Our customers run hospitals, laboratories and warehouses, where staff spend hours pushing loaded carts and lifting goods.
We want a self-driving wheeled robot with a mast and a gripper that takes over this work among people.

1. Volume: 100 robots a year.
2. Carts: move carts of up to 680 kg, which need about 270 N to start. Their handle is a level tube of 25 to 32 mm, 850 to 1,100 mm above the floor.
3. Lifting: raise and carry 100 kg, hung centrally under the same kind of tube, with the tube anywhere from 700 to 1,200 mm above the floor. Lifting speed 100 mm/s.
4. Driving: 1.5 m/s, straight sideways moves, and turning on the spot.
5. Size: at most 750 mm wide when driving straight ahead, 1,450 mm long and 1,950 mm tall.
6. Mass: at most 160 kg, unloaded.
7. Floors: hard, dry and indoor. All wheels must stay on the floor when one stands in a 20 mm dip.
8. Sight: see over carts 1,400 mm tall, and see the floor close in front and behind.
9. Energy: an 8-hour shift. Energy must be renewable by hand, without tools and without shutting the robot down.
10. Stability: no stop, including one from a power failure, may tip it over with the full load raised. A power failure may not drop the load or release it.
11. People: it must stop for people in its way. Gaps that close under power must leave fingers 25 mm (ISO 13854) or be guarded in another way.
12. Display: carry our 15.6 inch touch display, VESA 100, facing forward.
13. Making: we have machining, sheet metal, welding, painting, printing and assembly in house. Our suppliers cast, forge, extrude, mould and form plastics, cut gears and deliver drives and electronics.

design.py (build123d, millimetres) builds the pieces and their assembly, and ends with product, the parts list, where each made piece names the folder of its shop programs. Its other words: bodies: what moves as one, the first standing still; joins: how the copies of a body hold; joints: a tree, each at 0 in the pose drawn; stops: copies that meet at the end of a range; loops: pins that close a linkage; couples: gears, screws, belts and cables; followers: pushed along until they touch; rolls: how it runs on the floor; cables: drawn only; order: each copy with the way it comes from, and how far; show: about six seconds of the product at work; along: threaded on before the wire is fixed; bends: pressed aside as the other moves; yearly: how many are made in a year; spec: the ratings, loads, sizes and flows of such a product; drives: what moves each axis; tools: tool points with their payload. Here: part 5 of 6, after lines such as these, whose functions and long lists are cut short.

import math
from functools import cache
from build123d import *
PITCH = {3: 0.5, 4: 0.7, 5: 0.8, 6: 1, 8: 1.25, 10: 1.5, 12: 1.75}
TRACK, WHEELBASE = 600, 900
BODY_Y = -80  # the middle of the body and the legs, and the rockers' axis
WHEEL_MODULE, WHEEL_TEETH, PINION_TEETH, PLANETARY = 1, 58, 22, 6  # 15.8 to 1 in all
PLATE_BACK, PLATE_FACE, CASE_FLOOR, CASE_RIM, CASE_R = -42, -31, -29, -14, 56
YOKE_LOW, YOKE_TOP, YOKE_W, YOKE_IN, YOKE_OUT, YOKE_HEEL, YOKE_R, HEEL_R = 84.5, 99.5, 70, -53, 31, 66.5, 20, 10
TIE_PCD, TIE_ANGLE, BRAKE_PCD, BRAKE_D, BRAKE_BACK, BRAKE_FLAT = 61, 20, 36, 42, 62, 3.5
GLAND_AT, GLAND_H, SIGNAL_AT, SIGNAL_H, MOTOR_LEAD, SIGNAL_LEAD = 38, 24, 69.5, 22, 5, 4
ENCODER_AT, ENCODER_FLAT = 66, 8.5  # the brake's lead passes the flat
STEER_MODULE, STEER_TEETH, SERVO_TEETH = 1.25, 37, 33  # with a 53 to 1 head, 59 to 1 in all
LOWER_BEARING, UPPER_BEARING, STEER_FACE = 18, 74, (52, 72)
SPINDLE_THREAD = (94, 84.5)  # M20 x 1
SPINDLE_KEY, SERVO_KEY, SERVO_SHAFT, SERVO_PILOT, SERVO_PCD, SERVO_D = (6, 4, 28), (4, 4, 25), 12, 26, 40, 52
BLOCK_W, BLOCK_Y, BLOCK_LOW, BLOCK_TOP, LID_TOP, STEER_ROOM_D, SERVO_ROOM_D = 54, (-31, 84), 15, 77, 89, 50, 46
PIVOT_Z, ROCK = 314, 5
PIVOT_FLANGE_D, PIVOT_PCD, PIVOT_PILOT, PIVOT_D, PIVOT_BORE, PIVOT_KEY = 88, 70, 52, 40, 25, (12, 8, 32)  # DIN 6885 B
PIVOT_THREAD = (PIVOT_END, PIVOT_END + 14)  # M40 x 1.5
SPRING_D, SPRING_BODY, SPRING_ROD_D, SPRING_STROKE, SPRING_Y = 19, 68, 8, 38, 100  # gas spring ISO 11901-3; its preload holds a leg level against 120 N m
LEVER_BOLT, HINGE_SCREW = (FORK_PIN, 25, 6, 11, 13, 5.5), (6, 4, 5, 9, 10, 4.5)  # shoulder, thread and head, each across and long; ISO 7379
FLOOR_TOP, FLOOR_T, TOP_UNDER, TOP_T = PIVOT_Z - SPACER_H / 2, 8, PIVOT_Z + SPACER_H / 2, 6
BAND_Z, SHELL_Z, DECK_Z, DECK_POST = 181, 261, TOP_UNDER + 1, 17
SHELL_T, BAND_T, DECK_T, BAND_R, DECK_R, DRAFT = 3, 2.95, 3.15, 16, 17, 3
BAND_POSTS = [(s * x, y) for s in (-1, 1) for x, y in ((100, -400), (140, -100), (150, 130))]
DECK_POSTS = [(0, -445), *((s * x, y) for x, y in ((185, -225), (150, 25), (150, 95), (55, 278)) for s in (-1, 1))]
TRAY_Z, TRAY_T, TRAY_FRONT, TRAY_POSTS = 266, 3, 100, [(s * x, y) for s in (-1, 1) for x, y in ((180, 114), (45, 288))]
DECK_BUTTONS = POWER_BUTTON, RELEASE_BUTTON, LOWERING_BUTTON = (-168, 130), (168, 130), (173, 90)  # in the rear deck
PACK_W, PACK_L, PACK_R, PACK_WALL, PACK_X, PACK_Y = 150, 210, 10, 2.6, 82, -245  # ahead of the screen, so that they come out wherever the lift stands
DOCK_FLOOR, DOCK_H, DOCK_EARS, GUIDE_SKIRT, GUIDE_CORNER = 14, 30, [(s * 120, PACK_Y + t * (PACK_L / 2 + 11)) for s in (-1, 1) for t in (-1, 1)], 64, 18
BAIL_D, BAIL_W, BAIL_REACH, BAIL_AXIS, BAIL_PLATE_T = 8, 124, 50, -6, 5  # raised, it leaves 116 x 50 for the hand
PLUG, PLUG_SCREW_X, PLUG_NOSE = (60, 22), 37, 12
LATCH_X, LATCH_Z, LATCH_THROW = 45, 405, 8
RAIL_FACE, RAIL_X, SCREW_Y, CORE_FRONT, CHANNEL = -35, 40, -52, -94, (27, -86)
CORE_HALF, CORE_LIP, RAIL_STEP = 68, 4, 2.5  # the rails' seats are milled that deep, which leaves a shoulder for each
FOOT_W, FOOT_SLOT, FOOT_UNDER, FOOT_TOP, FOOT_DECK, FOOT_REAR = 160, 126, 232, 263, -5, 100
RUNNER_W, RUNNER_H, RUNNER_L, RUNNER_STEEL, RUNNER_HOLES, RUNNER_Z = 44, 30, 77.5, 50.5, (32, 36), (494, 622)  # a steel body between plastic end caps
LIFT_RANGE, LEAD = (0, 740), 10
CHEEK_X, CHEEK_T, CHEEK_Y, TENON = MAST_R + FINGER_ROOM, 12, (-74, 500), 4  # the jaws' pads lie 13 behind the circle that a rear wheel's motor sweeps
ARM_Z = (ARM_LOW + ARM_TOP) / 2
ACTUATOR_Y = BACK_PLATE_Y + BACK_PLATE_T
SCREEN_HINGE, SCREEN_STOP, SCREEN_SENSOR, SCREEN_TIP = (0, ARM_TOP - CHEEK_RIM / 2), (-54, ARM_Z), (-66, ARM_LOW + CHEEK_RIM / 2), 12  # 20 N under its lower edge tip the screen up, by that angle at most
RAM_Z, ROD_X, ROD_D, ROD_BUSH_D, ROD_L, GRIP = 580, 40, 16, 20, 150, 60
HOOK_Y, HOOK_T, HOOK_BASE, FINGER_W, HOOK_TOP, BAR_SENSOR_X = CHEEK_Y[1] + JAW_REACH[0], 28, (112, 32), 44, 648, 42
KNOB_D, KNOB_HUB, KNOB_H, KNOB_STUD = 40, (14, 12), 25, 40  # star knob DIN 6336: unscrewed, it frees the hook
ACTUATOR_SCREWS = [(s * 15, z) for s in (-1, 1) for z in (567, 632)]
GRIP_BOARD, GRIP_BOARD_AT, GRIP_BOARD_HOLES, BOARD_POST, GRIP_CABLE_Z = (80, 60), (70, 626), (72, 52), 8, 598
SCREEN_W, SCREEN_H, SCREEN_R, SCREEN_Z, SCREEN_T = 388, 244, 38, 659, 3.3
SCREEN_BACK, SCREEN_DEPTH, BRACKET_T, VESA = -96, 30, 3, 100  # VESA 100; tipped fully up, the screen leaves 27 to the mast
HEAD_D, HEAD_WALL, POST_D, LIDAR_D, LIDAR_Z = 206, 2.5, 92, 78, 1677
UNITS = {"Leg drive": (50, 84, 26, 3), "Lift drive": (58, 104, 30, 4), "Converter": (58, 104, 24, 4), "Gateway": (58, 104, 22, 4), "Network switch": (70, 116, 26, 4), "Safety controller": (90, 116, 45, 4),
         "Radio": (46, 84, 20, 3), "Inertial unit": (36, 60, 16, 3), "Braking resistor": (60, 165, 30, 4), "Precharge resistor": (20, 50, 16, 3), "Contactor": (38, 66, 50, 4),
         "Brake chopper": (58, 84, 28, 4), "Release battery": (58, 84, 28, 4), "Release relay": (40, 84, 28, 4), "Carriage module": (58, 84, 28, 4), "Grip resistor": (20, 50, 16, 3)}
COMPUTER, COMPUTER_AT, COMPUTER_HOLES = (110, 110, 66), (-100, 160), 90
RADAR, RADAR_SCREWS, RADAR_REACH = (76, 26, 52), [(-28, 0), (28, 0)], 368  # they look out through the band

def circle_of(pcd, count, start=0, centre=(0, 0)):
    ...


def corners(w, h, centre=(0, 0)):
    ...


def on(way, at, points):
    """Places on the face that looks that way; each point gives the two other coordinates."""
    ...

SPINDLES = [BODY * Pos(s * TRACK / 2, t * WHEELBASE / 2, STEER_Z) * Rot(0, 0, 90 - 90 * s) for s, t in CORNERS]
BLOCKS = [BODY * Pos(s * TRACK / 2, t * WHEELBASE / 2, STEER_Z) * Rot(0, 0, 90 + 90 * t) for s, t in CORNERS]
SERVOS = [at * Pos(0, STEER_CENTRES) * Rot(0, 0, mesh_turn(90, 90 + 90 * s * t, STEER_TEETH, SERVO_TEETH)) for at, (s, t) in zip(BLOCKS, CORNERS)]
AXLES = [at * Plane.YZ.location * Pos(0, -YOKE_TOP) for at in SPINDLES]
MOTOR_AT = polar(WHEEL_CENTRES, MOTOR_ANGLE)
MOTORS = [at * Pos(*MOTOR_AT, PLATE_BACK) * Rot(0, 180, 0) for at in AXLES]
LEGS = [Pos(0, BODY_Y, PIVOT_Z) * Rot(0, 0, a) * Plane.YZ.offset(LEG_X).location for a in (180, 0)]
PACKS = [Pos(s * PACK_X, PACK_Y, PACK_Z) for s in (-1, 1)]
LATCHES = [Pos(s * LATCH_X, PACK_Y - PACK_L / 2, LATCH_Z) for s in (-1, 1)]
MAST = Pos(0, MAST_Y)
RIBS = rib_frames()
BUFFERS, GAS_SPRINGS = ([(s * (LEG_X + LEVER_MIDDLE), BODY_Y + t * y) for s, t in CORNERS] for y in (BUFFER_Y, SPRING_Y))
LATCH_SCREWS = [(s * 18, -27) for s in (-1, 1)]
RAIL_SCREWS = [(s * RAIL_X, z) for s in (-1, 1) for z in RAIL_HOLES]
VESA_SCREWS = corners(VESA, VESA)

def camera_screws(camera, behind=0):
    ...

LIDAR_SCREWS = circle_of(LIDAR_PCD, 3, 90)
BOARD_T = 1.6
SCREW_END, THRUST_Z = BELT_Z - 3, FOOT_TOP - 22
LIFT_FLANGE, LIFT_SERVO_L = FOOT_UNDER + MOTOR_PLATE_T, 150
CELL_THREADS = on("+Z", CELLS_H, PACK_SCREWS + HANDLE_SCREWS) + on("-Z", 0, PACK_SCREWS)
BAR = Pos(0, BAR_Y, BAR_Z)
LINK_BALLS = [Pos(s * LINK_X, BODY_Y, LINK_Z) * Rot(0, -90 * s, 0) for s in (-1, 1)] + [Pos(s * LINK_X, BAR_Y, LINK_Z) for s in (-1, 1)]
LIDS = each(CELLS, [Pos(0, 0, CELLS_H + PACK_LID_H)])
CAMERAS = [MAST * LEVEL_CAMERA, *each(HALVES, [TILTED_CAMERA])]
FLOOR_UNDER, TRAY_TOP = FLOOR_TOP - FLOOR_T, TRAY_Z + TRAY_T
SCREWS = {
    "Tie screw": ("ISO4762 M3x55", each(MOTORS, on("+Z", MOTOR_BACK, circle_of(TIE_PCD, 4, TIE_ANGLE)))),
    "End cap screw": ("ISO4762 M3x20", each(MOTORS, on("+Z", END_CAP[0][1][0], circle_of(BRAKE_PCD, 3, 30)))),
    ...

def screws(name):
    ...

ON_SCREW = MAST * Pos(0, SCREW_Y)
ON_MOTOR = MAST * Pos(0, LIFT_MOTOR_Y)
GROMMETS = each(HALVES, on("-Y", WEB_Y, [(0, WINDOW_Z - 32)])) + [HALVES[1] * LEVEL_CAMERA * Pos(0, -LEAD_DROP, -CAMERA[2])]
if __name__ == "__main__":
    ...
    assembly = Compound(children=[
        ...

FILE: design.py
        *screws("Pan screw, thread lock"),  # Pan screw, thread lock
        *screws("Display screw"),  # Display screw
        *screws("Sensor frame screw, thread lock"),  # Sensor frame screw, thread lock
        *screws("Lidar post screw, thread lock"),  # Lidar post screw, thread lock
        *screws("Lidar screw"),  # Lidar screw
        *screws("Camera bracket screw, thread lock"),  # Camera bracket screw, thread lock
        *screws("Camera screw, thread lock"),  # Camera screw, thread lock
        *screws("Head screw"),  # Head screw
    ])


# ---- What the pieces are

ALU, SHEET_ALU, GEAR_STEEL = "aluminium 6061-T6", "aluminium 5052-H32", "alloy steel 42CrMo4"
WHITE, LIGHT_GREY, MID_GREY, DARK = "#e4e5e4", "#c3c5c4", "#aeb0b0", "#2b2b2d"
MADE = {
    (ALU, "aluminium"): "Floor plate, Top plate, Bulkhead, Steering block, Steering lid, Zero block, Wheel bracket, Gear cover, Cable shelf, Wheel hub, Motor housing, End cap, Mast foot, Motor plate, Stop bar, Nut block, Head ring, Back plate, Guide block, Jaw, Hook finger",
    (ALU, LIGHT_GREY + " paint"): "Leg, Spacer, Cheek",
    (ALU, DARK + " paint"): "Lidar post",
    ("aluminium 7075-T6", "aluminium"): "Rocker lever, Link rod, Cross bar",
    ("aluminium 6063-T6", "aluminium"): "Mast core, Battery case",
    (SHEET_ALU, "aluminium"): "Electronics tray, Sensor frame, Camera bracket",
    (SHEET_ALU, LIGHT_GREY + " paint"): "Leg cover, Screen bracket, Gripper pan",
    (GEAR_STEEL, "steel"): "Axle gear, Wheel pinion, Spindle, Steering gear, Steering pinion, Axle sleeve",
    ("stainless steel 304", "steel"): "Rotor shaft",
    ("steel C45", "blackened steel"): "Pivot shaft, Bar post, End washer",
    ("structural steel S355", "zinc steel"): "Carriage plate, Bearing retainer",
    ("ABS", WHITE + " plastic"): "Front shell, Rear shell, Front deck, Rear deck, Mast cover, Screen housing, Shell rib",
    ("ABS", MID_GREY + " plastic"): "Lower band",
    ("PC-ABS V0", DARK + " plastic"): "Battery base, Battery lid",
    ("PA12", "black plastic"): "Cable cover, Battery dock, Battery guide, Cover collar, Cover lug",
    ("PA12", DARK + " plastic"): "Head front, Head rear",
    ("PA12", WHITE + " plastic"): "Gripper hood",
    ("resin", "#ffffff plastic"): "Status light diffuser",
    ("acrylic", "#0c0c0e plastic"): "Camera window",
    ("acrylic", "clear"): "Scanner window",
    ("rubber NR", "black rubber"): "Tyre, Grip pad",
    ("FR4", "green"): "Power board, Gripper board, Light board",
}


def thread(d, a, b, pitch=None, male=False):
    return {"male": male, "d": d, "pitch": pitch or PITCH[d], "from": list(a), "to": list(b)}


def tapped(m, depth, places):
    return [thread(m, at.position, (at * Pos(0, 0, -depth)).position) for at in places]


def along(d, a, b, pitch=None, male=False):
    return [thread(d, (0, 0, a), (0, 0, b), pitch, male)]


def bought(name, grams, finish="steel", threads=None, **more):
    return {"bought": name, "grams": grams, "finish": finish, **({"threads": threads} if threads else {}), **more}


def standoff(m, height):
    return bought(f"hexagon standoff M{m} x {height:g}, male-female", round(0.02 * m * m * height, 1), "nickel", along(m, 0, -6, male=True) + along(m, height, height - min(height - 1, 10)))


def shoulder_screw(d, length, m, thread_l, head_d, head_h):
    return bought(f"shoulder screw {d} f9 x {length}, M{m}, class 12.9", round(0.006 * (d * d * length + m * m * thread_l + head_d**2 * head_h)), "blackened steel", along(m, -length, -length - thread_l, male=True))


def pair(fixed, moving, name, grams, finish=("steel", "steel"), threads=(None, None)):
    """The two parts of one bought unit."""
    return {part: bought(name, g, f, t) for part, g, f, t in zip((fixed, moving), grams, finish, threads)}


BLACK = "black plastic"
REDUCER = "planetary reducer 70 mm, 6:1, 12 N m"
DISPLAY = "touch display 15.6 in, 12 V 12 W, with bonded cover glass"
BOUGHT = {
    **{name + part: {"bought": "BEARING " + kind} for part in ("", " ring") for name, kind in (
        ("Lower steering bearing", "6005"), ("Upper steering bearing", "6004"), ("Inner axle bearing", "6002"), ("Outer axle bearing", "6004"), ("Rotor bearing", "688"), ("Screw top bearing", "6002"))},
    **{name: {"bought": standard} for name, (standard, _) in SCREWS.items()},
    "Insert": {"bought": "INSERT M4x8"}, "Motor plate washer": {"bought": "ISO7089 M6"}, "Link nut": {"bought": "ISO4035 M8"}, "Encoder magnet": {"bought": "MAGNET 4x2"}, "Floor dowel": {"bought": "ISO2338 6x16"}, "Core dowel": {"bought": "ISO2338 4x16"}, "Fork pin": {"bought": "ISO2338 8x28"},
    "Grommet": bought("rubber grommet 9 x 12, for sheet of 3", 1, "black rubber", material="rubber EPDM"), "Cable bush": bought("ribbed rubber cable bush 18 x 21", 2, "black rubber", material="rubber EPDM"),
    "Pinion washer": bought("large washer ISO 7093, 5.3 x 15 x 1.2", 1.5),
    **pair("Pivot bearing cup", "Pivot bearing cone", "tapered roller bearing 32008, 40 x 68 x 19", (100, 170)),
    **pair("Thrust bearing", "Thrust bearing ring", "angular contact ball bearing 7202, 15 x 35 x 11", (32, 13)),
    **pair("Rod end", "Rod end ball", "rod end SA8T/K, M8", (28, 8), threads=(along(8, 17, 42, male=True), None)),
    **pair("Gas spring", "Gas spring rod", "gas spring ISO 11901-3, 19 x 106, filled to 1200 N, stroke 38", (85, 25), ("blackened steel", "chrome"), (along(6, 0, 7), None)),
    **pair("Steering servo", "Steering servo shaft", "brushless servo gearmotor 52 mm, 48 V 150 W, planetary 53:1, with encoder", (1150, 90), (DARK + " paint", "steel"), (tapped(5, 12, on("-Z", LID_TOP, circle_of(SERVO_PCD, 4, 45))), along(5, STEER_FACE[0], STEER_FACE[0] + 10))),
    **pair("Steering encoder", "Steering encoder ring", "absolute ring encoder 18 bit, two channels, bore 18, 5 V", (14, 14), (BLACK, "steel")),
    **pair("Slip ring", "Slip ring rotor", "capsule slip ring 32 mm, 3 x 20 A and 12 signals", (70, 50), (BLACK, "brass")),
    **pair("Wheel stator", "Wheel rotor", "frameless brushless motor 54 x 16, 48 V 300 W, 0.7 N m", (170, 85), ("copper", "nickel")),
    **pair("Wheel brake", "Wheel brake disc", "spring-applied brake 42 mm, 24 V 5 W, 0.6 N m", (95, 12)),
    **pair("Lift servo", "Lift servo shaft", "servo motor frame 60, 48 V 400 W, 1.27 N m, with two-channel multi-turn encoder and spring-applied brake of 1.3 N m", (1400, 320), (DARK + " paint", "steel")),
    **pair("Lift brake", "Lift brake disc", "spring-applied brake 71 mm, 24 V 9 W, 3.2 N m", (360, 40)),
    **pair("Ball nut", "Ball screw", "ball screw 20 x 10, 1235 long, ends machined, nut with long-life lubricator", (330, 2750), threads=(None, along(15, THRUST_Z - 12, THRUST_Z, 1, True))),
    **pair("Rail", "Rail block", "profile rail size 20, with self-lubricating square blocks 44 x 30, holes M5 x 8 at 32 x 36", (2120, 300), threads=(None, tapped(5, 8, on("+Y", RUNNER_H, corners(*RUNNER_HOLES))))),
    **pair("Grip actuator", "Grip ram", "linear actuator 24 V 60 W, 1000 N, stroke 60, self-locking screw, with encoder and two position switches", (850, 150), (DARK + " paint", "chrome"),
           (tapped(5, 12, on("-Y", ACTUATOR_Y, ACTUATOR_SCREWS)), along(8, HOOK_Y - ACTUATOR_Y, HOOK_Y - ACTUATOR_Y - 16))),
    **pair("Battery latch", "Latch bolt", "solenoid latch 24 V 8 W, bevelled bolt, spring return, stroke 8", (130, 20), threads=(tapped(4, 8, on("+Z", TOP_UNDER - LATCH_Z, LATCH_SCREWS)), None)),
    "Wheel reducer ring": bought(REDUCER, 300), "Wheel reducer carrier": bought(REDUCER, 110), "Wheel reducer sun": bought(REDUCER, 5),
    "Wheel encoder": bought("magnetic encoder module 26 mm, two channels, 5 V", 6, BLACK),
    "Motor gland": bought("cable gland M12 x 1.5, nickel-plated brass, for leads of 3 to 6.5", 16, "nickel", along(12, 0, -5, 1.5, True)),
    "Signal gland": bought("cable gland M8 x 1, nickel-plated brass, for leads of 3 to 4.5", 7, "nickel", along(8, 0, -2.5, 1, True)),
    "Axle seal": bought("shaft seal 25 x 35 x 5", 4, "black rubber", material="rubber NBR"),
    "Pivot seal": bought("shaft seal with dust lip DIN 3760 AS 52 x 68 x 8", 22, "black rubber", material="rubber NBR"),
    "Grease ring": bought("sheet steel sealing ring for bearing 32008", 11, "zinc steel"),
    "Steering V-ring": bought("V-ring seal VA-32", 3, "black rubber", material="rubber NBR"),
    "Pivot key": bought("parallel key DIN 6885 B 12 x 8 x 32", 24), "Spindle key": bought("parallel key, low form, DIN 6885-3 A 6 x 4 x 28", 5), "Axle key": bought("parallel key DIN 6885 B 6 x 6 x 14", 4),
    "Pivot locknut": bought("shaft nut KM 8, M40 x 1.5, with thread lock", 85, threads=along(40, 0, 9, 1.5)),
    "Spindle locknut": bought("shaft nut KM 4, M20 x 1, with thread lock", 19, threads=along(20, 0, 6, 1)),
    "Screw locknut": bought("self-locking shaft nut M15 x 1, 26 x 10, for a slotted socket", 22, threads=along(15, 0, 10, 1)),
    "Rocker buffer": bought("rubber buffer 20 x 15, stud M6", 12, "black rubber", along(6, 0, -8, male=True), material="rubber NR"),
    "Lift buffer": bought("polyurethane buffer 15 x 13, 90 Shore A, stud M5", 6, "black rubber", along(5, 0, -8, male=True), material="rubber NR"),
    "Bar bush": bought("flanged plain bearing 25 x 28 x 11.5, PTFE lined", 14, "bronze"),
    "Rod bush": bought("sintered bronze bush 16 x 20 x 45", 35, "bronze"),
    "Guide rod": bought("hardened shaft 16 h6 x 150, end tapped M8", 230, "chrome", along(8, 0, 16)),
    "Lever bolt, thread lock": shoulder_screw(*LEVER_BOLT), "Hinge screw, thread lock": shoulder_screw(*HINGE_SCREW),

    "Release knob": bought("star knob DIN 6336, 40, stud M8 x 40 with nylon patch", 35, "red plastic", along(8, 0, -KNOB_STUD, male=True)),
    "Screw pulley": bought("toothed pulley HTD 5M, 40 teeth, 15 wide", 140, "aluminium"),
    "Motor pulley": bought("toothed pulley HTD 5M, 20 teeth, 15 wide", 35, "aluminium"),
    "Lift belt": bought("toothed belt HTD 400-5M-15", 24, "black rubber", material="rubber CR"),
    "Limit switch": bought("inductive limit switch M8 x 1, 16 long, range 2, 24 V, with locknut", 7, "nickel", along(8, 0, -CORE_LIP - 1, 1, True)),
    "Handle sensor": bought("inductive sensor M8 x 1, range 4, 24 V, with locknut", 15, "nickel", along(8, 0, -30, 1, True)),
    "Screen sensor": bought("inductive safety sensor M8 x 1, flush, range 2 on any metal, 24 V, with locknut", 12, "nickel", along(8, 0, -CHEEK_T, 1, True)),
    "Safety edge": bought("self-adhesive safety edge 12 x 12, 414 long, with end resistor 8k2", 45, "black rubber", material="rubber EPDM"),
    "Slot brush": bought("flexible strip brush, nylon, 26 high, self-adhesive back 5 x 3", 25, "black felt", material="felt"),
    "Fixed chain anchor": bought("energy chain end bracket, floor type", 18, BLACK), "Moving chain anchor": bought("energy chain end bracket, wall type", 24, BLACK),
    "Tray standoff": standoff(4, TRAY_Z - FLOOR_TOP), "Board standoff": standoff(3, BOARD_POST), "Deck standoff": standoff(4, DECK_POST), "Band standoff": standoff(4, FLOOR_UNDER - BAND_Z - BAND_T),
    "Leg drive": bought("EtherCAT servo drive 48 V, 10 A, 25 A peak, with STO, safe stop, speed, torque and position over FSoE, and brake output", 130, DARK + " paint"),
    "Lift drive": bought("EtherCAT servo drive 48 V, 15 A, 35 A peak, with STO, safe stop, speed, torque and position over FSoE, short-circuit braking and brake output", 220, DARK + " paint"),
    "Converter 24 V": bought("DC-DC converter 48 V to 24 V 200 W", 260, "aluminium"), "Converter 12 V": bought("DC-DC converter 48 V to 12 V 150 W", 260, "aluminium"),
    "Gateway": bought("EtherCAT to CAN gateway with outputs, 24 V 3 W", 140, "grey plastic"),
    "Network switch": bought("Ethernet switch, 8 ports with passive PoE, 12 V 5 W", 240, DARK + " paint"),
    "Safety controller": bought("safety controller, two channels, FSoE master, with speed monitor and relay outputs of 6 A, 24 V 6 W", 330, "yellow plastic"),
    "Safety radar": bought("safety radar, PL d, 120 degrees, 4 m, 24 V 3 W", 150, BLACK, tapped(4, 9, on("-Z", 0, RADAR_SCREWS))),
    "Brake chopper": bought("brake chopper 56 V, 40 A, with fault contact", 150, "aluminium"), "Release battery": bought("buffer battery 24 V 0.8 Ah, with charger, protection and thermistor", 190, BLACK),
    "Release relay": bought("relay module 24 V, six contacts of 3 A, with blocking diodes", 90, "grey plastic"),
    "Carriage module": bought("safe I/O module, ten inputs, two relay outputs of 6 A, 24 V 2 W", 150, "yellow plastic"), "Grip resistor": bought("resistor 56 ohm 25 W", 20, "aluminium"),
    "Radio": bought("Wi-Fi and LTE radio 12 V 5 W, with antenna connector", 90, BLACK), "Antenna": bought("self-adhesive Wi-Fi and LTE antenna 90 x 18, with coaxial lead", 4, BLACK),
    "Inertial unit": bought("inertial unit, 9 axes, 12 V 0.5 W", 40, "orange paint"),
    "Braking resistor": bought("braking resistor 3.3 ohm 200 W, 1 kW for 10 s, with thermal switch 120 C", 480, "aluminium"), "Precharge resistor": bought("precharge resistor 47 ohm 25 W", 20, "aluminium"), "Contactor": bought("DC contactor 60 V 80 A, coil 24 V 3 W", 190, BLACK),
    "Computer": bought("embedded GPU computer with fan, 12 V 60 W", 1100, DARK + " paint", tapped(4, 10, on("-Z", 0, corners(COMPUTER_HOLES, COMPUTER_HOLES)))),
    "Fan": bought("fan 50 x 15, 12 V 1.5 W", 26, BLACK),
    "Rear scanner": bought("laser scanner 12 V 3 W, 10 m", 130, BLACK, tapped(3, 8, on("-Z", 0, corners(40, 40)))),
    "Lidar": bought("3D lidar, 360 degrees, 12 V 12 W", 450, "#0c0c0e plastic", tapped(4, 9, on("-Z", LIDAR_Z, LIDAR_SCREWS))),
    "Depth camera": bought("stereo depth camera, USB 3, 5 V 3.5 W", 115, "#0c0c0e plastic", tapped(4, 8, camera_screws(Pos()))),
    "Emergency stop button": bought("emergency stop button 22 mm, two break contacts", 50, "red plastic", along(22, 0, -12, 1, True)),
    "Power button": bought("latching push button 22 mm, flat, two contacts, 60 V 1 A", 35, "nickel", along(22, 0, -12, 1, True)),
    **{name: bought("momentary push button 22 mm, flat, two contacts, 24 V 3 A", 35, "nickel", along(22, 0, -12, 1, True)) for name in ("Release button", "Lowering button")},
    "Button nut": bought("panel ring nut M22 x 1", 4, BLACK, along(22, 0, 6, 1)),
    "Touch display": bought(DISPLAY, 1000, DARK + " paint", tapped(4, 9, on("+Z", SCREEN_DEPTH - SCREEN_T, VESA_SCREWS))),
    "Screen glass": bought(DISPLAY, 640, "#0c0c0e plastic", material="glass"),
    "Eye light": bought(DISPLAY, 1, "#ffffff plastic"),  # the lit rings of the display
    "Battery module": bought("LiFePO4 battery 48 V 20 Ah, 65 A, with management board, ideal diode, charging input, precharge, 70 A fuse and thermistors", 9400, "blue plastic", tapped(4, 12, CELL_THREADS)),
    **pair("Handle plate", "Handle bail", "folding handle 124 x 50, 250 N, on a plate", (75, 105), ("aluminium", "steel")),
    "Battery plug": bought("blind-mate battery plug 100 A, shrouded, with charging pin and signal insert", 50, BLACK), "Battery socket": bought("blind-mate battery socket 100 A, touch-proof, floating by 2, with signal insert", 60, BLACK),
}
PLANNED = {"Spindle": along(20, *SPINDLE_THREAD, 1, True), "Pivot shaft": along(PIVOT_D, *PIVOT_THREAD, 1.5, True)}


# ---- Bodies and joints

PER = {"Rotor bearing": 2, "Rotor bearing ring": 2, "Pivot bearing cup": 2, "Pivot bearing cone": 2, "Leg drive": 4, "Rod end": 2, "Link nut": 2, "Shell rib": 4, "Cover lug": 2}


def of(k, names, sets=4):
    """The copies of those pieces that belong to corner or side k; sets=1 gives all of them."""
    copies = []
    for name in names.split("; "):
        each_has = len(SCREWS[name][1]) // sets if name in SCREWS else PER.get(name, 1)
        copies += [f"{name}-{k * each_has + n + 1}" for n in range(each_has)]
    return copies


def copies(name, *numbers):
    return [f"{name}-{n}" for n in numbers]


WHERE, SIDES = ["left front", "left rear", "right front", "right rear"], ["left", "right"]
BODIES = {"chassis": ["Floor plate-1"], "cross bar": ["Cross bar-1", *copies("Bar bush", 1, 2), *copies("Fork pin", 1, 2), *copies("Rod end ball", 3, 4)]}
JOINTS, COUPLES, FOLLOWERS, STOPS, LOOPS, DRIVES, JOINS = [], [], [], [], [], [], []
X, Y, Z = [1, 0, 0], [0, 1, 0], [0, 0, 1]


def joint(name, kind, on_body, moves, at, axis, **more):
    JOINTS.append({"name": name, "type": kind, "on": on_body, "moves": moves, "at": list(at.position), "axis": axis, **more})


def join(how, *pairs):
    JOINS.extend([a, b, how] for a, b in pairs)


joint("cross bar", "hinge", "chassis", "cross bar", BAR, Z, range=[-3, 3])
for k, side in enumerate(SIDES):
    BODIES[side + " leg"] = of(k, "Leg; Leg cover; Leg cover screw; Leg drive; Leg drive screw; Pivot shaft; Pivot screw; Pivot key; Pivot bearing cone; Pivot locknut; Grease ring; Rocker lever; Lever bolt, thread lock; Tappet screw, thread lock; Rod end ball; Steering block screw, thread lock", 2)
    BODIES[side + " link"] = of(k, "Link rod; Rod end; Link nut", 2)
    BODIES[side + " pack"] = of(k, "Battery base; Battery plug; Battery module; Battery case; Battery lid; Battery screw; Handle plate; Handle screw, nylon patch", 2)
    BODIES[side + " bail"] = of(k, "Handle bail", 2)
    BODIES[side + " bolt"] = of(k, "Latch bolt", 2)
    joint(side + " rocker", "hinge", "chassis", side + " leg", LEGS[k], X, range=[-ROCK, ROCK], holds_by="load")
    joint(side + " link", "ball", side + " leg", side + " link", LINK_BALLS[k], Y, range=[-6, 6])
    joint(side + " latch", "slide", "chassis", side + " bolt", LATCHES[k], [0, -1, 0], range=[0, LATCH_THROW])
    joint(side + " battery", "slide", "chassis", side + " pack", PACKS[k], Z, range=[0, 245], comes_out=True, holds_by=of(k, "Latch bolt; Battery case"), after={side + " latch": LATCH_THROW})
    joint(side + " handle", "hinge", side + " pack", side + " bail", LIDS[k] * Pos(0, 0, BAIL_AXIS), [0, -1, 0], range=[0, 90], holds_by="hand")
    LOOPS.append({"between": [side + " link", "cross bar"], "type": "ball", "at": list(LINK_BALLS[k + 2].position), "axis": Z})
    STOPS += [{"joint": side + " rocker", "at": t * -ROCK, "between": [f"Rocker lever-{k + 1}", f"Rocker buffer-{2 * k + 1 + (t > 0)}"]} for t in (-1, 1)]
    STOPS += [{"joint": side + " latch", "at": at, "between": of(k, "Latch bolt; Battery latch")} for at in (0, LATCH_THROW)]
    STOPS += [{"joint": side + " handle", "at": at, "between": of(k, "Handle bail; Handle plate")} for at in (0, 90)]
    STOPS.append({"joint": side + " battery", "at": 0, "between": [f"Battery base-{k + 1}", "Battery dock-1"]})
    DRIVES.append({"joint": side + " latch", "by": of(k, "Battery latch; Latch bolt"), "rated": 8, "peak": 15, "speed": 80})
    join("glue", of(k, "Battery plug; Battery base"), of(k, "Cover collar; Mast cover"), of(k, "Slot brush; Mast cover"), of(k, "Safety edge; Cheek"))  # the plug is potted
    join("glue", *((rib, ("Front", "Rear")[k] + " shell-1") for rib in of(k, "Shell rib")))
    join("press", (f"Rod bush-{k + 1}", "Guide block-1"), (f"Bar bush-{k + 1}", "Cross bar-1"), (f"Fork pin-{k + 1}", "Cross bar-1"), *((ring, f"Spacer-{k + 1}") for ring in of(k, "Pivot bearing cup; Pivot seal")))
COVER_LUGS = [copies("Cover lug", 2, 3), copies("Cover lug", 1, 4)]
for k, where in enumerate(WHERE):
    leg = SIDES[k // 2] + " leg"
    BODIES[leg] += of(k, "Steering block; Steering lid; Steering lid screw; Steering servo; Steering servo screw; Lower steering bearing; Upper steering bearing; Steering encoder; Slip ring; Slip ring screw; Zero block; Zero block screw")
    BODIES[where + " module"] = of(k, "Spindle; Spindle screw, thread lock; Spindle key; Spindle locknut; Steering gear; Lower steering bearing ring; Upper steering bearing ring; Steering V-ring; Steering encoder ring; Slip ring rotor; "
                                      "Wheel bracket; Gear cover; Gear cover screw; Inner axle bearing; Outer axle bearing; Axle seal; Cable shelf; Shelf screw; Cable cover; Cable cover screw; "
                                      "Wheel reducer ring; Motor housing; Tie screw; Wheel stator; Rotor bearing; Wheel brake; End cap; End cap screw; Wheel encoder; Signal gland; Motor gland")
    BODIES[where + " servo"] = of(k, "Steering servo shaft; Steering pinion; Pinion washer; Pinion screw, thread lock")
    BODIES[where + " wheel"] = of(k, "Tyre; Wheel hub; Axle gear; Axle sleeve; Axle key; End washer; Hub screw, thread lock; Inner axle bearing ring; Outer axle bearing ring")
    BODIES[where + " pinion"] = of(k, "Wheel pinion; Wheel reducer carrier")
    BODIES[where + " rotor"] = of(k, "Rotor shaft; Wheel rotor; Wheel reducer sun; Rotor bearing ring; Wheel brake disc; Encoder magnet")
    BODIES[where + " spring rod"] = of(k, "Gas spring rod")
    joint(where + " spring", "slide", "chassis", where + " spring rod", Pos(*GAS_SPRINGS[k], FLOOR_TOP + SPRING_BODY), [0, 0, -1], range=[0, SPRING_STROKE])
    STOPS += [{"joint": where + " spring", "at": at, "between": of(k, "Gas spring rod; Gas spring")} for at in (0, SPRING_STROKE)]
    FOLLOWERS.append({"joint": where + " spring", "between": [f"Gas spring rod-{k + 1}", f"Tappet screw, thread lock-{(2, 1, 3, 4)[k]}"], "toward": -1})
    joint(where + " steering", "hinge", leg, where + " module", SPINDLES[k], Z, range=[-180, 180])  # the slip ring lets it turn without end
    joint(where + " servo", "hinge", leg, where + " servo", SERVOS[k], Z)
    joint(where + " wheel", "hinge", where + " module", where + " wheel", AXLES[k], X)
    joint(where + " pinion", "hinge", where + " module", where + " pinion", MOTORS[k], X)
    joint(where + " rotor", "hinge", where + " module", where + " rotor", MOTORS[k], X)
    COUPLES += [{"follows": where + " servo", "drive": where + " steering", "ratio": -STEER_TEETH / SERVO_TEETH, "between": of(k, "Steering pinion; Steering gear")},
                {"follows": where + " pinion", "drive": where + " wheel", "ratio": -WHEEL_TEETH / PINION_TEETH, "between": of(k, "Wheel pinion; Axle gear")},
                {"follows": where + " rotor", "drive": where + " pinion", "ratio": PLANETARY, "between": of(k, "Wheel reducer sun; Wheel reducer carrier"), "unit": True}]
    DRIVES += [{"joint": where + " steering", "by": of(k, "Steering servo; Steering servo shaft"), "rated": 20, "peak": 40, "speed": 180},
               {"joint": where + " wheel", "by": of(k, "Wheel stator; Wheel rotor"), "rated": 10, "peak": 25, "speed": 1040, "brake": True}]
    join("overmould", of(k, "Tyre; Wheel hub"))
    # Retaining compound on the round seats; the gear cases are packed with grease and closed on sealant
    join("glue", *(of(k, names) for names in ("Wheel stator; Motor housing", "Wheel rotor; Rotor shaft", "Encoder magnet; Rotor shaft", "Wheel encoder; End cap", "Steering pinion; Steering servo shaft")))
    join("press", *(of(k, names) for names in ("Wheel reducer sun; Rotor shaft", "Wheel pinion; Wheel reducer carrier", "Axle seal; Gear cover", "Upper steering bearing; Steering lid", "Lower steering bearing; Steering block", "Steering V-ring; Spindle")))  # the V-ring is stretched on

BODIES["carriage"] = [*copies("Rail block", 1, 2, 3, 4), *copies("Cheek", 1, 2), *copies("Rod bush", 1, 2), *copies("Handle sensor", 1, 2), *copies("Jaw", 1, 2), *copies("Grip pad", 1, 2), *copies("Board standoff", 5, 6, 7, 8),
                      *copies("Safety edge", 1, 2), *copies("Screen sensor", 1, 2), *copies("Hinge screw, thread lock", 1, 2, 3, 4),
                      *of(0, "Carriage plate; Rail block screw; Nut block; Nut block screw; Ball nut; Ball nut screw; Moving chain anchor; Moving anchor screw; Ear screw; Cheek screw; Back plate; Guide block; Grip actuator; Actuator screw; Gripper board; Gripper board screw; "
                             "Jaw screw; Gripper hood; Hood screw, thread lock; Gripper pan; Pan screw, thread lock; Emergency stop button; Button nut; Carriage module; Carriage module screw; Grip resistor; Grip resistor screw", 1)]
BODIES["screen"] = [*copies("Eye light", 1, 2), *of(0, "Screen bracket; Screen housing; Touch display; Screen glass; Display screw", 1)]
BODIES["hook"] = ["Grip pad-3", *copies("Guide rod", 1, 2), *of(0, "Hook finger; Grip ram; Rod screw; Release knob", 1)]
BODIES["lift screw"] = [*copies("Thrust bearing ring", 1, 2), *of(0, "Ball screw; Screw locknut; Screw pulley; Screw top bearing ring; Lift brake disc")]
BODIES["lift motor"] = of(0, "Lift servo shaft; Motor pulley")
joint("lift", "slide", "chassis", "carriage", MAST * Pos(0, RAIL_FACE, ARM_Z), Z, range=list(LIFT_RANGE))
joint("lift screw", "hinge", "chassis", "lift screw", ON_SCREW * Pos(0, 0, FOOT_TOP), Z)
joint("lift motor", "hinge", "chassis", "lift motor", ON_MOTOR * Pos(0, 0, LIFT_FLANGE), Z)
joint("grip", "slide", "carriage", "hook", Pos(0, CHEEK_Y[1], RAM_Z), Y, range=[0, GRIP])
joint("screen", "hinge", "carriage", "screen", Pos(0, *SCREEN_HINGE), [-1, 0, 0], range=[0, SCREEN_TIP])
STOPS += [{"joint": "screen", "at": at, "between": ["Screen bracket-1", "Hinge screw, thread lock-2"]} for at in (0, SCREEN_TIP)]
COUPLES += [{"follows": "lift screw", "drive": "lift", "ratio": -360 / LEAD, "between": ["Ball screw-1", "Ball nut-1"], "unit": True},
            {"follows": "lift motor", "drive": "lift screw", "between": ["Motor pulley-1", "Screw pulley-1"], "belt": "Lift belt-1"}]
STOPS += [{"joint": "lift", "at": at, "between": ["Carriage plate-1", f"Lift buffer-{k + 1}"]} for k, at in enumerate(LIFT_RANGE)]
STOPS += [{"joint": "grip", "at": at, "between": ["Grip ram-1", "Grip actuator-1"]} for at in (0, GRIP)]
DRIVES += [{"joint": "lift", "by": ["Lift servo-1", "Lift servo shaft-1"], "rated": 1380, "peak": 4000, "speed": 100, "brake": True},
           {"joint": "grip", "by": ["Grip actuator-1", "Grip ram-1"], "rated": 140, "peak": 140, "speed": 30}]  # that speed when free, that force at a crawl
join("press", *zip(copies("Floor dowel", *range(1, 7)), copies("Spacer", 1, 1, 2, 2) + 2 * ["Mast foot-1"]), *zip(copies("Core dowel", 1, 2, 3, 4), 2 * ["Mast foot-1"] + 2 * ["Head ring-1"]))
join("press", ("Cable bush-1", "Top plate-1"), ("Screw pulley-1", "Ball screw-1"), ("Screw top bearing ring-1", "Ball screw-1"),
     *zip(copies("Insert", *range(1, 13)), copies("Shell rib", *range(1, 9)) + copies("Cover lug", 1, 2, 3, 4)))  # the inserts go in hot, the pulley with retaining compound
join("glue", ("Motor pulley-1", "Lift servo shaft-1"), ("Antenna-1", "Rear deck-1"), ("Status light diffuser-1", "Front shell-1"), ("Scanner window-1", "Rear shell-1"), ("Grip pad-1", "Jaw-1"), ("Grip pad-2", "Jaw-2"), ("Grip pad-3", "Hook finger-1"),
     ("Camera window-1", "Head front-1"), ("Camera window-2", "Head front-1"), ("Camera window-3", "Head rear-1"), *((lug, f"Mast cover-{k + 1}") for k in (0, 1) for lug in COVER_LUGS[k]))


# ---- Order of assembly

UP, DOWN, FORE, AFT, LEFT = Z, [0, 0, -1], [0, -1, 0], Y, [-1, 0, 0]


def way(frame, direction=Z):
    return [round(v, 6) for v in (frame * Pos(*direction)).position - frame.position]


def put(names, direction=None, travel=0, **more):
    return [{"put": [names] if isinstance(names, str) else names, **({"from": direction, "travel": travel} if direction else {}), **more}]


def group(name, steps, direction, travel, **more):
    return [{"group": name, "steps": steps}] + put("@" + name, direction, travel, **more)


def drive_in(name, k=0, sets=1):
    """The screws of that name, or those of corner or side k, each along its own axis."""
    standard, places = SCREWS[name]
    steps = {}
    for copy in of(k, name, sets):
        steps.setdefault(tuple(way(places[int(copy.rpartition("-")[2]) - 1])), []).append(copy)
    return [step for direction, names in steps.items() for step in put(names, list(direction), float(standard.rpartition("x")[2]) + 1)]


def corner_order(k):
    def one(names, direction=None, travel=0):
        return put(of(k, names), direction, travel)
    def sub(name, steps, direction, travel):
        return group(f"{WHERE[k]} {name}", steps, direction, travel)
    def rotor_bearing(n):
        return copies("Rotor bearing", 2 * k + n) + copies("Rotor bearing ring", 2 * k + n)
    out, inward, key_side = way(AXLES[k]), way(MOTORS[k]), way(AXLES[k], X)
    return (one("Wheel bracket") + one("Wheel reducer ring; Wheel reducer carrier; Wheel reducer sun", inward, 30) + put(rotor_bearing(1), inward, 12)
            + sub("rotor", one("Rotor shaft") + one("Wheel rotor", inward, 46) + one("Encoder magnet", inward, 4), inward, 14)
            + sub("stator", one("Motor housing") + put(rotor_bearing(2), out, 34) + one("Wheel stator", out, 26) + one("Motor gland", UP, 8), inward, 52) + drive_in("Tie screw", k, 4)
            + one("Wheel brake; Wheel brake disc", inward, 18) + sub("end cap", one("End cap") + one("Wheel encoder", out, 24) + one("Signal gland", UP, 5), inward, 18) + drive_in("End cap screw", k, 4)
            + one("Wheel pinion", out, 18) + one("Inner axle bearing; Inner axle bearing ring", out, 26) + one("Axle gear", out, 26)
            + sub("gear cover", one("Gear cover") + one("Axle seal", inward, 22) + one("Outer axle bearing; Outer axle bearing ring", inward, 15), out, 50) + drive_in("Gear cover screw", k, 4)
            + sub("cable cover", one("Cable shelf") + one("Cable cover", UP, 40) + drive_in("Cable cover screw", k, 4), inward, 80) + drive_in("Shelf screw", k, 4)
            + one("Axle sleeve", out, 28) + one("Axle key", key_side, 6) + sub("wheel", one("Wheel hub") + put(of(k, "Tyre"), in_place="poured"), out, 62) + one("End washer", out, 8) + drive_in("Hub screw, thread lock", k, 4)
            + one("Spindle", UP, 5) + drive_in("Spindle screw, thread lock", k, 4) + one("Steering V-ring", UP, 95)
            + sub("steering block", one("Steering block") + one("Lower steering bearing; Lower steering bearing ring", UP, 62) + one("Zero block", way(BLOCKS[k], FORE), 10) + drive_in("Zero block screw", k, 4), UP, 100)
            + put(of(k, "Spindle key"), path=[way(SPINDLES[k], [6, 0, 0]), [0, 0, 65]]) + one("Steering gear", UP, 75)
            + sub("steering lid", one("Steering lid") + one("Steering servo; Steering servo shaft", UP, 40) + drive_in("Steering servo screw", k, 4) + one("Steering pinion", DOWN, 30) + one("Pinion washer", DOWN, 4) + drive_in("Pinion screw, thread lock", k, 4)
                  + one("Upper steering bearing; Upper steering bearing ring", DOWN, 40), UP, 55)
            + drive_in("Steering lid screw", k, 4) + one("Spindle locknut", UP, 20) + one("Steering encoder; Steering encoder ring", UP, 16) + one("Slip ring; Slip ring rotor", UP, 12) + drive_in("Slip ring screw", k, 4))


def side_order(k):
    out, inward = way(LEGS[k]), way(LEGS[k], DOWN)
    def one(names, direction=None, travel=0):
        return put(of(k, names, 2), direction, travel)
    bearings = [step for n, direction in ((1, inward), (2, out)) for step in put(copies("Pivot bearing cup", 2 * k + n) + copies("Pivot bearing cone", 2 * k + n), direction, 24)]
    leg = (one("Leg") + one("Pivot shaft", out, 190) + drive_in("Pivot screw", k, 2) + one("Leg drive", out, 50) + drive_in("Leg drive screw", k, 2)
           + [step for n in (2 * k, 2 * k + 1) for step in group(WHERE[n] + " corner", corner_order(n), out, 150)]
           + drive_in("Steering block screw, thread lock", k, 2) + one("Leg cover", out, 8) + drive_in("Leg cover screw", k, 2))
    return (group(SIDES[k] + " spacer", one("Spacer") + put(copies("Floor dowel", 2 * k + 1, 2 * k + 2), DOWN, 11) + bearings + one("Pivot seal", out, 10), UP, 10) + drive_in("Floor screw", k, 2) + group(SIDES[k] + " leg", leg, out, 160)
            + one("Grease ring", inward, 52) + one("Pivot key", way(LEGS[k], X), 8) + group(SIDES[k] + " lever", one("Rocker lever") + drive_in("Tappet screw, thread lock", k, 2), inward, 46) + one("Pivot locknut", inward, 14))


def linkage_order():
    """The cross bar, with both links pinned to it."""
    steps = put("Cross bar-1") + put("Bar bush-1", DOWN, 12) + put("Bar bush-2", UP, 12)
    for k, side in enumerate(SIDES):
        link = put(f"Link rod-{k + 1}")
        for n, ball, direction in ((1, k + 1, FORE), (2, k + 3, AFT)):
            link += group(f"{side} rod end {n}", put([f"Rod end-{2 * k + n}", f"Rod end ball-{ball}"]) + put(f"Link nut-{2 * k + n}", [-v for v in direction], 22), direction, 16)
        steps += group(side + " link", link, FORE, 30) + put(f"Fork pin-{k + 1}", UP, 30)
    return steps


def mast_order():
    bearings = [step for n in (1, 2) for step in put([f"Thrust bearing-{n}", f"Thrust bearing ring-{n}"], UP, 24)]
    covered = [f"Rail screw-{n + 1}" for n, (_, z) in enumerate(RAIL_SCREWS) if min(abs(z - at) for at in RUNNER_Z) < RUNNER_L / 2 + 5]
    return (put("Mast foot-1") + put(copies("Floor dowel", 5, 6), DOWN, 11) + put(copies("Core dowel", 1, 2), UP, 10) + bearings + put("Bearing retainer-1", UP, 6) + drive_in("Retainer screw")
            + group("ball screw", put(["Ball screw-1", "Ball nut-1"]) + put("Nut block-1", UP, 910) + drive_in("Ball nut screw"), UP, 70) + put("Screw locknut-1", DOWN, 40)
            + put("Mast core-1", path=[[0, 0, 9], [0, -80, 0]]) + drive_in("Core foot screw") + put("Screw pulley-1", DOWN, 26)
            + [step for k in (0, 1) for step in put([f"Rail-{k + 1}", *copies("Rail block", 2 * k + 1, 2 * k + 2)], AFT, 35)]
            + put([s for s in of(0, "Rail screw", 1) if s not in covered], AFT, 21) + put(covered, AFT, 21, aside={copy: [0, 0, 300] for copy in copies("Rail block", 1, 2, 3, 4) + of(0, "Ball nut; Nut block; Ball nut screw", 1)})
            + group("stop bar", put("Stop bar-1") + put("Lift buffer-1", UP, 10), AFT, 35) + drive_in("Stop bar screw")
            + group("lift motor", put("Motor plate-1") + put(["Lift servo-1", "Lift servo shaft-1"], UP, 40) + drive_in("Lift servo screw") + put("Motor pulley-1", DOWN, 22), UP, 30)
            + put("Lift belt-1", in_place="wound") + put(copies("Motor plate washer", 1, 2, 3, 4), UP, 4) + drive_in("Motor plate screw"))  # the endless belt is slipped over the pulleys while slack


def pack_order(k):
    def one(names, direction=None, travel=0):
        return put(of(k, names, 2), direction, travel)
    return one("Battery base") + one("Battery plug", UP, 22) + one("Battery module", UP, 10) + one("Battery case", UP, 200) + one("Battery lid", UP, 24) + drive_in("Battery screw", k, 2) + one("Handle plate; Handle bail", UP, 18) + drive_in("Handle screw, nylon patch", k, 2)


def shell_order(k):
    inward = (AFT, FORE)[k]
    ribs = [step for n in range(4 * k, 4 * k + 4) for step in group(f"rib {n + 1}", put(f"Shell rib-{n + 1}") + put(f"Insert-{n + 1}", UP, 10), way(RIBS[n], [-1, 0, 0]), 25)]
    front = put("Status light diffuser-1", inward, 25) + put("Light board-1", inward, 6) + drive_in("Light board screw")
    return put(("Front shell-1", "Rear shell-1")[k]) + ribs + (front, put("Scanner window-1", inward, 25))[k]


def cover_order(k):
    lugs = [step for lug in COVER_LUGS[k] for step in group(lug.lower(), put(lug) + put(f"Insert-{8 + int(lug[-1])}", UP, 10), UP, 22)]
    return put(f"Mast cover-{k + 1}") + put(f"Cover collar-{k + 1}", (AFT, FORE)[k], 110) + lugs + put(f"Slot brush-{k + 1}", (LEFT, X)[k], 14)


def head_order():
    steps = put("Lidar post-1") + put("Lidar-1", UP, 28) + drive_in("Lidar screw") + put(copies("Sensor frame", 1, 2), DOWN, 8) + drive_in("Lidar post screw, thread lock")
    for k, cameras in enumerate(((0, 1), (2,))):
        fitted = [step for n in cameras for step in put(f"Depth camera-{n + 1}", way(CAMERAS[n]), 10) + drive_in("Camera screw, thread lock", n, 3)]
        steps += group(f"camera bracket {k + 1}", put(f"Camera bracket-{k + 1}") + [step for n in ((0,), (1, 2))[k] for step in put(f"Grommet-{n + 1}", way(GROMMETS[n]), 6)] + fitted, (FORE, AFT)[k], 30) + drive_in("Camera bracket screw, thread lock", k, 2)
    return steps


ORDER = (
    put("Floor plate-1") + put(copies("Rocker buffer", 1, 2, 3, 4), UP, 10) + [step for k in range(4) for step in put(of(k, "Gas spring; Gas spring rod"), UP, 10)] + drive_in("Gas spring screw, thread lock")
    + side_order(0) + side_order(1)
    + group("linkage", linkage_order(), None, 0, path=[[0, 0, 7], [0, 60, 0], [0, 0, 215]]) + put("Bar post-1", DOWN, 42) + drive_in("Post screw") + put("End washer-5", UP, 8) + drive_in("Post end screw, thread lock")
    + put("Lever bolt, thread lock-1", X, 37) + put("Lever bolt, thread lock-2", LEFT, 37)
    + group("mast", mast_order(), UP, 60) + drive_in("Foot screw")
    + group("bulkhead", put("Bulkhead-1") + put(["Lift drive-1", "Converter 24 V-1", "Converter 12 V-1", "Gateway-1"], AFT, 10) + put(["Brake chopper-1", "Release battery-1", "Release relay-1"], FORE, 10) + drive_in("Bulkhead unit screw, thread lock"), None, 0, path=[[0, -12, 0], [0, 0, 240]]) + drive_in("Bulkhead core screw") + drive_in("Bulkhead floor screw")
    + put(["Braking resistor-1", "Precharge resistor-1", "Contactor-1", "Contactor-2", "Inertial unit-1", "Safety radar-1", "Safety radar-2", "Battery dock-1", "Battery socket-1", "Battery socket-2", *copies("Tray standoff", 1, 2, 3, 4)], UP, 230)
    + drive_in("Floor unit screw, thread lock") + drive_in("Inertial unit screw") + drive_in("Radar screw, thread lock") + drive_in("Precharge resistor screw") + drive_in("Dock screw, thread lock") + drive_in("Socket screw")
    + group("tray", put("Electronics tray-1") + put(["Computer-1", "Rear scanner-1", "Fan-1", "Fan-2", *copies("Board standoff", 1, 2, 3, 4)], UP, 10) + drive_in("Computer screw, thread lock") + drive_in("Scanner screw") + drive_in("Fan screw")
            + put("Power board-1", UP, 6) + drive_in("Power board screw"), UP, 170) + drive_in("Tray screw, thread lock")
    + group("top plate", put("Top plate-1") + put(["Network switch-1", "Safety controller-1", "Radio-1", "Cable bush-1"], DOWN, 10) + drive_in("Top unit screw, thread lock") + drive_in("Radio screw")
            + put(of(0, "Battery latch; Latch bolt"), DOWN, 10) + put(of(1, "Battery latch; Latch bolt"), DOWN, 10) + drive_in("Latch screw") + put("Fixed chain anchor-1", UP, 10) + drive_in("Fixed anchor screw"), UP, 1080)
    + drive_in("Top plate screw") + put(copies("Limit switch", 1, 2), X, 7) + put("Carriage plate-1", AFT, 20) + drive_in("Rail block screw") + drive_in("Nut block screw") + put("Moving chain anchor-1", AFT, 10) + drive_in("Moving anchor screw")
    + group("head ring", put("Head ring-1") + put(["Lift buffer-2", *copies("Core dowel", 3, 4)], DOWN, 14), UP, 60) + drive_in("Core head screw")
    + put(["Screw top bearing-1", "Screw top bearing ring-1"], UP, 30) + put(["Lift brake-1", "Lift brake disc-1"], UP, 22) + drive_in("Lift brake screw")
    + group("rear mast cover", cover_order(0), AFT, 120) + group("front mast cover", cover_order(1), FORE, 120) + drive_in("Collar screw, thread lock") + drive_in("Lug screw") + drive_in("Bulkhead top screw")
    + group("sensors", head_order(), UP, 20) + drive_in("Sensor frame screw, thread lock")
    + group("head front", put("Head front-1") + put(["Camera window-1", "Camera window-2"], AFT, 120), FORE, 125)
    + group("head rear", put("Head rear-1") + put("Camera window-3", FORE, 120) + put("Emergency stop button-2", AFT, 50) + put("Button nut-2", FORE, 45), AFT, 125) + drive_in("Head screw")
    + group("front shell", shell_order(0), FORE, 260) + group("rear shell", shell_order(1), AFT, 260) + drive_in("Rib screw")
    + put(copies("Band standoff", *range(1, len(BAND_POSTS) + 1)), DOWN, 8) + put("Lower band-1", DOWN, 82) + drive_in("Band screw")
    + put(["Battery guide-1", *copies("Deck standoff", *range(1, len(DECK_POSTS) + 1))], UP, GUIDE_SKIRT + 4) + drive_in("Guide screw, thread lock") + put("Front deck-1", path=[[0, 0, 30], [0, -130, 0]])
    + group("rear deck", put("Rear deck-1") + put("Antenna-1", DOWN, 5) + put(["Power button-1", "Release button-1", "Lowering button-1"], UP, 32) + put(copies("Button nut", 3, 4, 5), DOWN, 32), None, 0, path=[[0, 0, 32], [0, 130, 0]]) + drive_in("Deck screw")
    + [step for k in (0, 1) for step in group(SIDES[k] + " pack", pack_order(k), UP, 240, aside={f"Latch bolt-{k + 1}": [0, -LATCH_THROW, 0]})]
    + [step for k, (out, inward) in enumerate(((LEFT, X), (X, LEFT))) for step in group(SIDES[k] + " cheek", put(f"Cheek-{k + 1}") + put(f"Screen sensor-{k + 1}", inward, 14), out, 10)] + drive_in("Ear screw") + put(copies("Safety edge", 1, 2), DOWN, 10)
    + group("actuator", put("Back plate-1") + put(["Grip actuator-1", "Grip ram-1"], AFT, 10) + drive_in("Actuator screw") + put(copies("Board standoff", 5, 6, 7, 8), AFT, 8) + put("Gripper board-1", AFT, 6) + drive_in("Gripper board screw")
            + put(["Carriage module-1", "Grip resistor-1"], AFT, 10) + drive_in("Carriage module screw") + drive_in("Grip resistor screw"), AFT, 155)
    + group("guide block", put("Guide block-1") + put(copies("Rod bush", 1, 2), FORE, 48) + put(copies("Handle sensor", 1, 2), AFT, 32) + put(copies("Jaw", 1, 2), AFT, 8) + drive_in("Jaw screw") + put(copies("Grip pad", 1, 2), AFT, 32), AFT, 90)
    + drive_in("Cheek screw") + group("hook", put("Hook finger-1") + put(copies("Guide rod", 1, 2), FORE, 12) + drive_in("Rod screw") + put("Grip pad-3", FORE, 6), AFT, 145) + put("Release knob-1", AFT, KNOB_STUD + 1)
    + put("Gripper pan-1", DOWN, 10) + drive_in("Pan screw, thread lock") + group("hood", put("Gripper hood-1") + put("Emergency stop button-1", UP, 45) + put("Button nut-1", DOWN, 45), UP, 40) + drive_in("Hood screw, thread lock")
    + group("screen", put("Screen housing-1") + put(["Touch display-1", "Screen glass-1", "Eye light-1", "Eye light-2"], FORE, 30) + put("Screen bracket-1", AFT, 10) + drive_in("Display screw"), FORE, 95)
    + put(copies("Hinge screw, thread lock", 1, 2), LEFT, 14) + put(copies("Hinge screw, thread lock", 3, 4), X, 14)
)


# ---- Cables
# 48 V: two packs of 20 Ah in parallel through their own ideal diodes. The fuller one carries all, 63 A at most: each gives 65 A through a 70 A fuse, a 100 A plug and a lead of 16 mm2 for each pole.
#   The power button wakes them, and they report their charge on CAN, both through the plug's signal insert. They are charged outside the robot, by a third pin that passes the diode.
#   Through both contactors in series (80 A) the power board feeds each leg (22 A, 30 A fuse), the lift drive (11 A, 20 A fuse) and the brake chopper (20 A fuse), each by a 60 A plug;
#   ahead of them it feeds the two converters (5 A fuses). The contactors close in turn, so that the drives charge through the resistor across the second.
#   The packs take nothing back: from 56 V the chopper puts up to 950 W into its resistor; wheels and lift return 840 W at most. The chopper's fault contact and the resistor's thermal switch each open the contactors.
# 24 V, 8 A: safety controller, carriage module, radars, gateway, brakes, latches and gripper. 12 V, 12 A: computer and switch, and from these the display, cameras, lidar, scanner, radio, inertial unit and fans.
# Each wheel motor (7 A, 18 A peak), its brake and its encoder: an upper leg drive (10 A, 25 A peak), through the slip ring. Each steering servo (4 A) and its ring encoder: a lower leg drive.
# Lift motor (11 A, 32 A peak), both lift brakes and limit switches: the lift drive (15 A, 35 A peak).
# Grip actuator (0.4 A): the gripper board, on CAN. Its bridge is always fed through 56 ohm, which leaves it 140 N. Both handle sensors and both of the actuator's switches
#   only tell the carriage module that a handle is held. The release knob frees the hook by hand.
# Battery latches, by way of the release relay, and status light: outputs of the gateway. The lift stands still while a pack is changed.
# The safety controller takes the head's stop button and both radars in two channels; the gripper's stop button, both safety edges and both screen sensors through the carriage module;
#   and wheel speeds, steering angles, lift height and lift load from the drives, over FSoE. It holds the drives to:
#   1.5 m/s within a radar's field, with the lift under 550, or under 200 with more than 20 kg on it; else 0.3 m/s.
#   25 N m a wheel to start a cart; above 0.3 m/s 10 N m; with more than 20 kg on the lift 6 N m (1.2 m/s2) at any speed. With 100 kg at full height the robot tips at 2.0 m/s2.
#   30 mm/s downward once the screen is within 300 of the deck. A safety edge or a tipped screen stops the lift within 7, and it backs off.
#   640 of lift, 100 short of the upper buffer, where a tipped screen would come too close to the head.
#   In a stop the drives brake on a watched ramp of 1 m/s2; then it takes the torque off legs and lift, and opens the contactors and the two relay contacts that feed the gripper's bridge (stop category 1).
#   The brakes then close by their springs, and the gripper's screw holds by itself.
# The release relay switches the release battery straight to the coils, past drives and gateway. While the release button is held, it frees the wheel brakes and the packs' latches,
#   so that a dead robot can be pushed away or given new packs; while the lowering button is held, both lift brakes, and the load sinks at 10 mm/s against the shorted motor.
# The leads are tied into looms where they share a way; each is drawn on its own

BEND = 3.5  # radius, in cable diameters
CHAIN_D, CHAIN_LOOP = 12, 1010  # the round energy chain, and the top of its loop


def cable(d, *runs):
    """Through its corners, with round bends; a run is a body, its corners and, if they are local, their frame."""
    corner = [(body, ((frame[0] if frame else Pos()) * Pos(*p)).position) for body, points, *frame in runs for p in points]
    through = [(*corner[0], corner[1][1] - corner[0][1])]
    for (_, a), (body, p), (_, b) in zip(corner, corner[1:], corner[2:]):
        u, v = (p - a).normalized(), (b - p).normalized()
        half = math.radians(u.get_angle(v)) / 2
        r = abs(p.X) if p.Z == CHAIN_LOOP else BEND * d
        lead, rise = r * math.tan(half), r * (1 / math.cos(half) - 1)
        through += [(body, p - u * lead, u), (body, p + (v - u).normalized() * rise, u + v), (body, p + v * lead, v)] if half > 0.01 else [(body, p, u)]
    through.append((*corner[-1], corner[-1][1] - corner[-2][1]))
    kept = [a for a, b in zip(through, through[1:]) if (b[1] - a[1]).length > 1] + through[-1:]
    return {"d": d, "finish": "black rubber", "through": [[body, [round(c, 2) for c in p], [round(c, 4) for c in u.normalized()]] for body, p, u in kept]}


def up_the_mast(d, below, above):
    return cable(d, ("chassis", below + above))


def into_leg(k, d, below, inside):
    """Along the rocker's axis, where it only twists."""
    side, (_, y, z) = 2 * k - 1, below[-1]
    return cable(d, ("chassis", below), (SIDES[k] + " leg", [(side * (y - BODY_Y), z - PIVOT_Z, inside[0]), *((side * u, v, w) for u, v, w in inside[1:])], LEGS[k]))


def to_carriage(below, beyond, *further):
    """Up the energy chain's standing loop, which is long enough for the whole lift, and out under the carriage's ear."""
    (x, y, _), (_, slot, z) = below[-1], beyond[0]
    return cable(4, ("chassis", [*below, (x, y, CHAIN_LOOP), (-x, y, CHAIN_LOOP)]), ("carriage", [(-x, y, z), (74, slot, z), *beyond]), *further)


def leg_cables(k):
    body, cables, axis = SIDES[k] + " leg", [], WHEELBASE / 2
    for s in (-1, 1):
        cables += [cable(d, (body, [(s * x, y, z) for x, y, z in points], LEGS[k])) for d, points in (
            (6, [(axis, 20, 34), (axis, 97, 34), (axis - 90, 97, 34), (axis - 160, 60, 28), (138, 60, 28)]),  # slip ring
            (6, [(axis - 69.5, 5, 30), (128, 5, 30), (128, -35, 30)]),  # steering servo
            (3, [(axis + 17, -33, 34), (axis + 30, -33, 34), (axis + 30, 55, 20), (axis - 18, 98, 20), (axis - 90, 98, 20), (axis - 90, -48, 22), (138, -48, 22)]),  # ring encoder
            (6, [(104, 31, 28), (104, -35, 28)]), (5, [(88, 31, 28), (88, -35, 28)]))]  # supply and signals from drive to drive
    return cables + [cable(d, (body, [(-78, y, 28), (78, y, 28)], LEGS[k])) for d, y in ((7, -72), (5, -60))]

def wheel_cables(k):
    """From the slip ring's rotor down the spindle, on a draw wire, and through the glands: motor; brake and encoder. Keyed in-line plugs part them under the cable cover. Last, the brake's lead inside the end cap."""
    x, top = MOTOR_AT[0], YOKE_TOP + 112
    return [cable(d, (WHERE[k] + " module", points, AXLES[k])) for d, points in (
        (MOTOR_LEAD, [(-2.4, top, 0), (-2.4, top - 40, 0), (-2.4, top - 80, 2.2), (-2.4, 90.4, 2.2), (-2.4, 90.4, -64), (x, 80, PLATE_BACK - GLAND_AT), (x, MOTOR_AT[1] + 25, PLATE_BACK - GLAND_AT)]),
        (SIGNAL_LEAD, [(2.6, top, 0), (2.6, top - 40, 0), (2.6, top - 80, 2.5), (2.6, 90, 2.5), (2.6, 90, -68), (-20, 78, -99.5), (x, 42, -99.5), (x, 24, PLATE_BACK - SIGNAL_AT), (x, MOTOR_AT[1] + ENCODER_FLAT, PLATE_BACK - SIGNAL_AT)]),
        (2, [(x, -10, PLATE_BACK - BRAKE_BACK), (x, -7.5, PLATE_BACK - SIGNAL_AT + 3)]))]


def to_module(d, x, z, behind, points):
    """Through those corners, and that far behind the back plate into a socket of the carriage module."""
    return cable(d, ("carriage", [*points, (x, ACTUATOR_Y + behind, z), (x, MODULE_FACE, z)]))


LEG_POWER, LEG_BUS, LEG_STOP, LEG_RELEASE = [40, (20, -50, 40), (78, -50, 30)], [38, (5, 62, 38), (78, 62, 30)], [38, (-5, 56, 38), (-78, 56, 30)], [38, (-5, 46, 38), (-78, 46, 30)]
MODULE_FACE, BOARD_FACE = ACTUATOR_Y + UNITS["Carriage module"][2], ACTUATOR_Y + BOARD_POST + BOARD_T
SOCKET_BACK = PACK_Y + PLUG[1] / 2
CABLES = [
    cable(8, ("chassis", [(-70, SOCKET_BACK, 209), (-70, -125, 209), (-57, -70, 208), (-57, 80, 208), (-57, 80, 240), (-60, 80, 265), (-60, 80, 325), (5, 80, 325), (25, 60, 325), (70, 60, 325), (70, 128, 325), (70, 128, 278.6)])),  # left pack, plus, to the power board's stud J1
    cable(8, ("chassis", [(-61, SOCKET_BACK, 209), (-61, -125, 209), (-57, -70, 217), (-57, 74, 217), (-57, 74, 340), (10, 55, 340), (70, 55, 340), (70, 113, 340), (70, 113, 278.6)])),  # left pack, minus, to J11
    cable(8, ("chassis", [(70, SOCKET_BACK, 209), (70, -125, 209), (57, -70, 208), (57, 64, 208), (57, 64, 335), (85, 128, 335), (85, 128, 278.6)])),  # right pack, plus, to J2
    cable(8, ("chassis", [(61, SOCKET_BACK, 209), (61, -125, 209), (57, -70, 217), (57, 74, 217), (57, 74, 290), (40, 62, 345), (85, 113, 345), (85, 113, 278.6)])),  # right pack, minus, to J12
    cable(8, ("chassis", [(105, 120, 278.6), (105, 120, 335), (129, 35, 335), (129, 35, 253)])),  # J3 to the first contactor
    cable(8, ("chassis", [(103, 26, 253), (103, 26, 300), (103, 84, 300), (103, 84, 253)])),  # contactor to contactor
    cable(8, ("chassis", [(129, 66, 253), (129, 62, 325), (127, 124, 325), (127, 120, 278.6)])),  # second contactor to J4
    cable(3, ("chassis", [(124, 108, 219), (124, 108, 236), (124, 94, 236)])),  # precharge resistor, across the second contactor
    *(cable(3, ("chassis", [(*POWER_BUTTON, 421), (*POWER_BUTTON, 406 + 2 * s), (POWER_BUTTON[0], -122, 406 + 2 * s), (s * 88, -122, 406 + 2 * s), (s * 88, -122, 208), (s * 88, SOCKET_BACK, 208)])) for s in (-1, 1)),  # power button to each pack
    *(cable(3, ("chassis", [(130, -12, 280), (130, 20, 280), (80, 20, 280), (80, -90, 280), (s * 98, -118, 250), (s * 98, -118, 208), (s * 98, SOCKET_BACK, 208)])) for s in (-1, 1)),  # CAN, gateway to each pack
    into_leg(0, 7, [(92, 200, 278.6), (92, 200, 340), (-79, 200, 340), (-79, 80, 340), (-79, 45, 310), (-79, BODY_Y + 5, 310)], LEG_POWER),  # J7 to the left leg
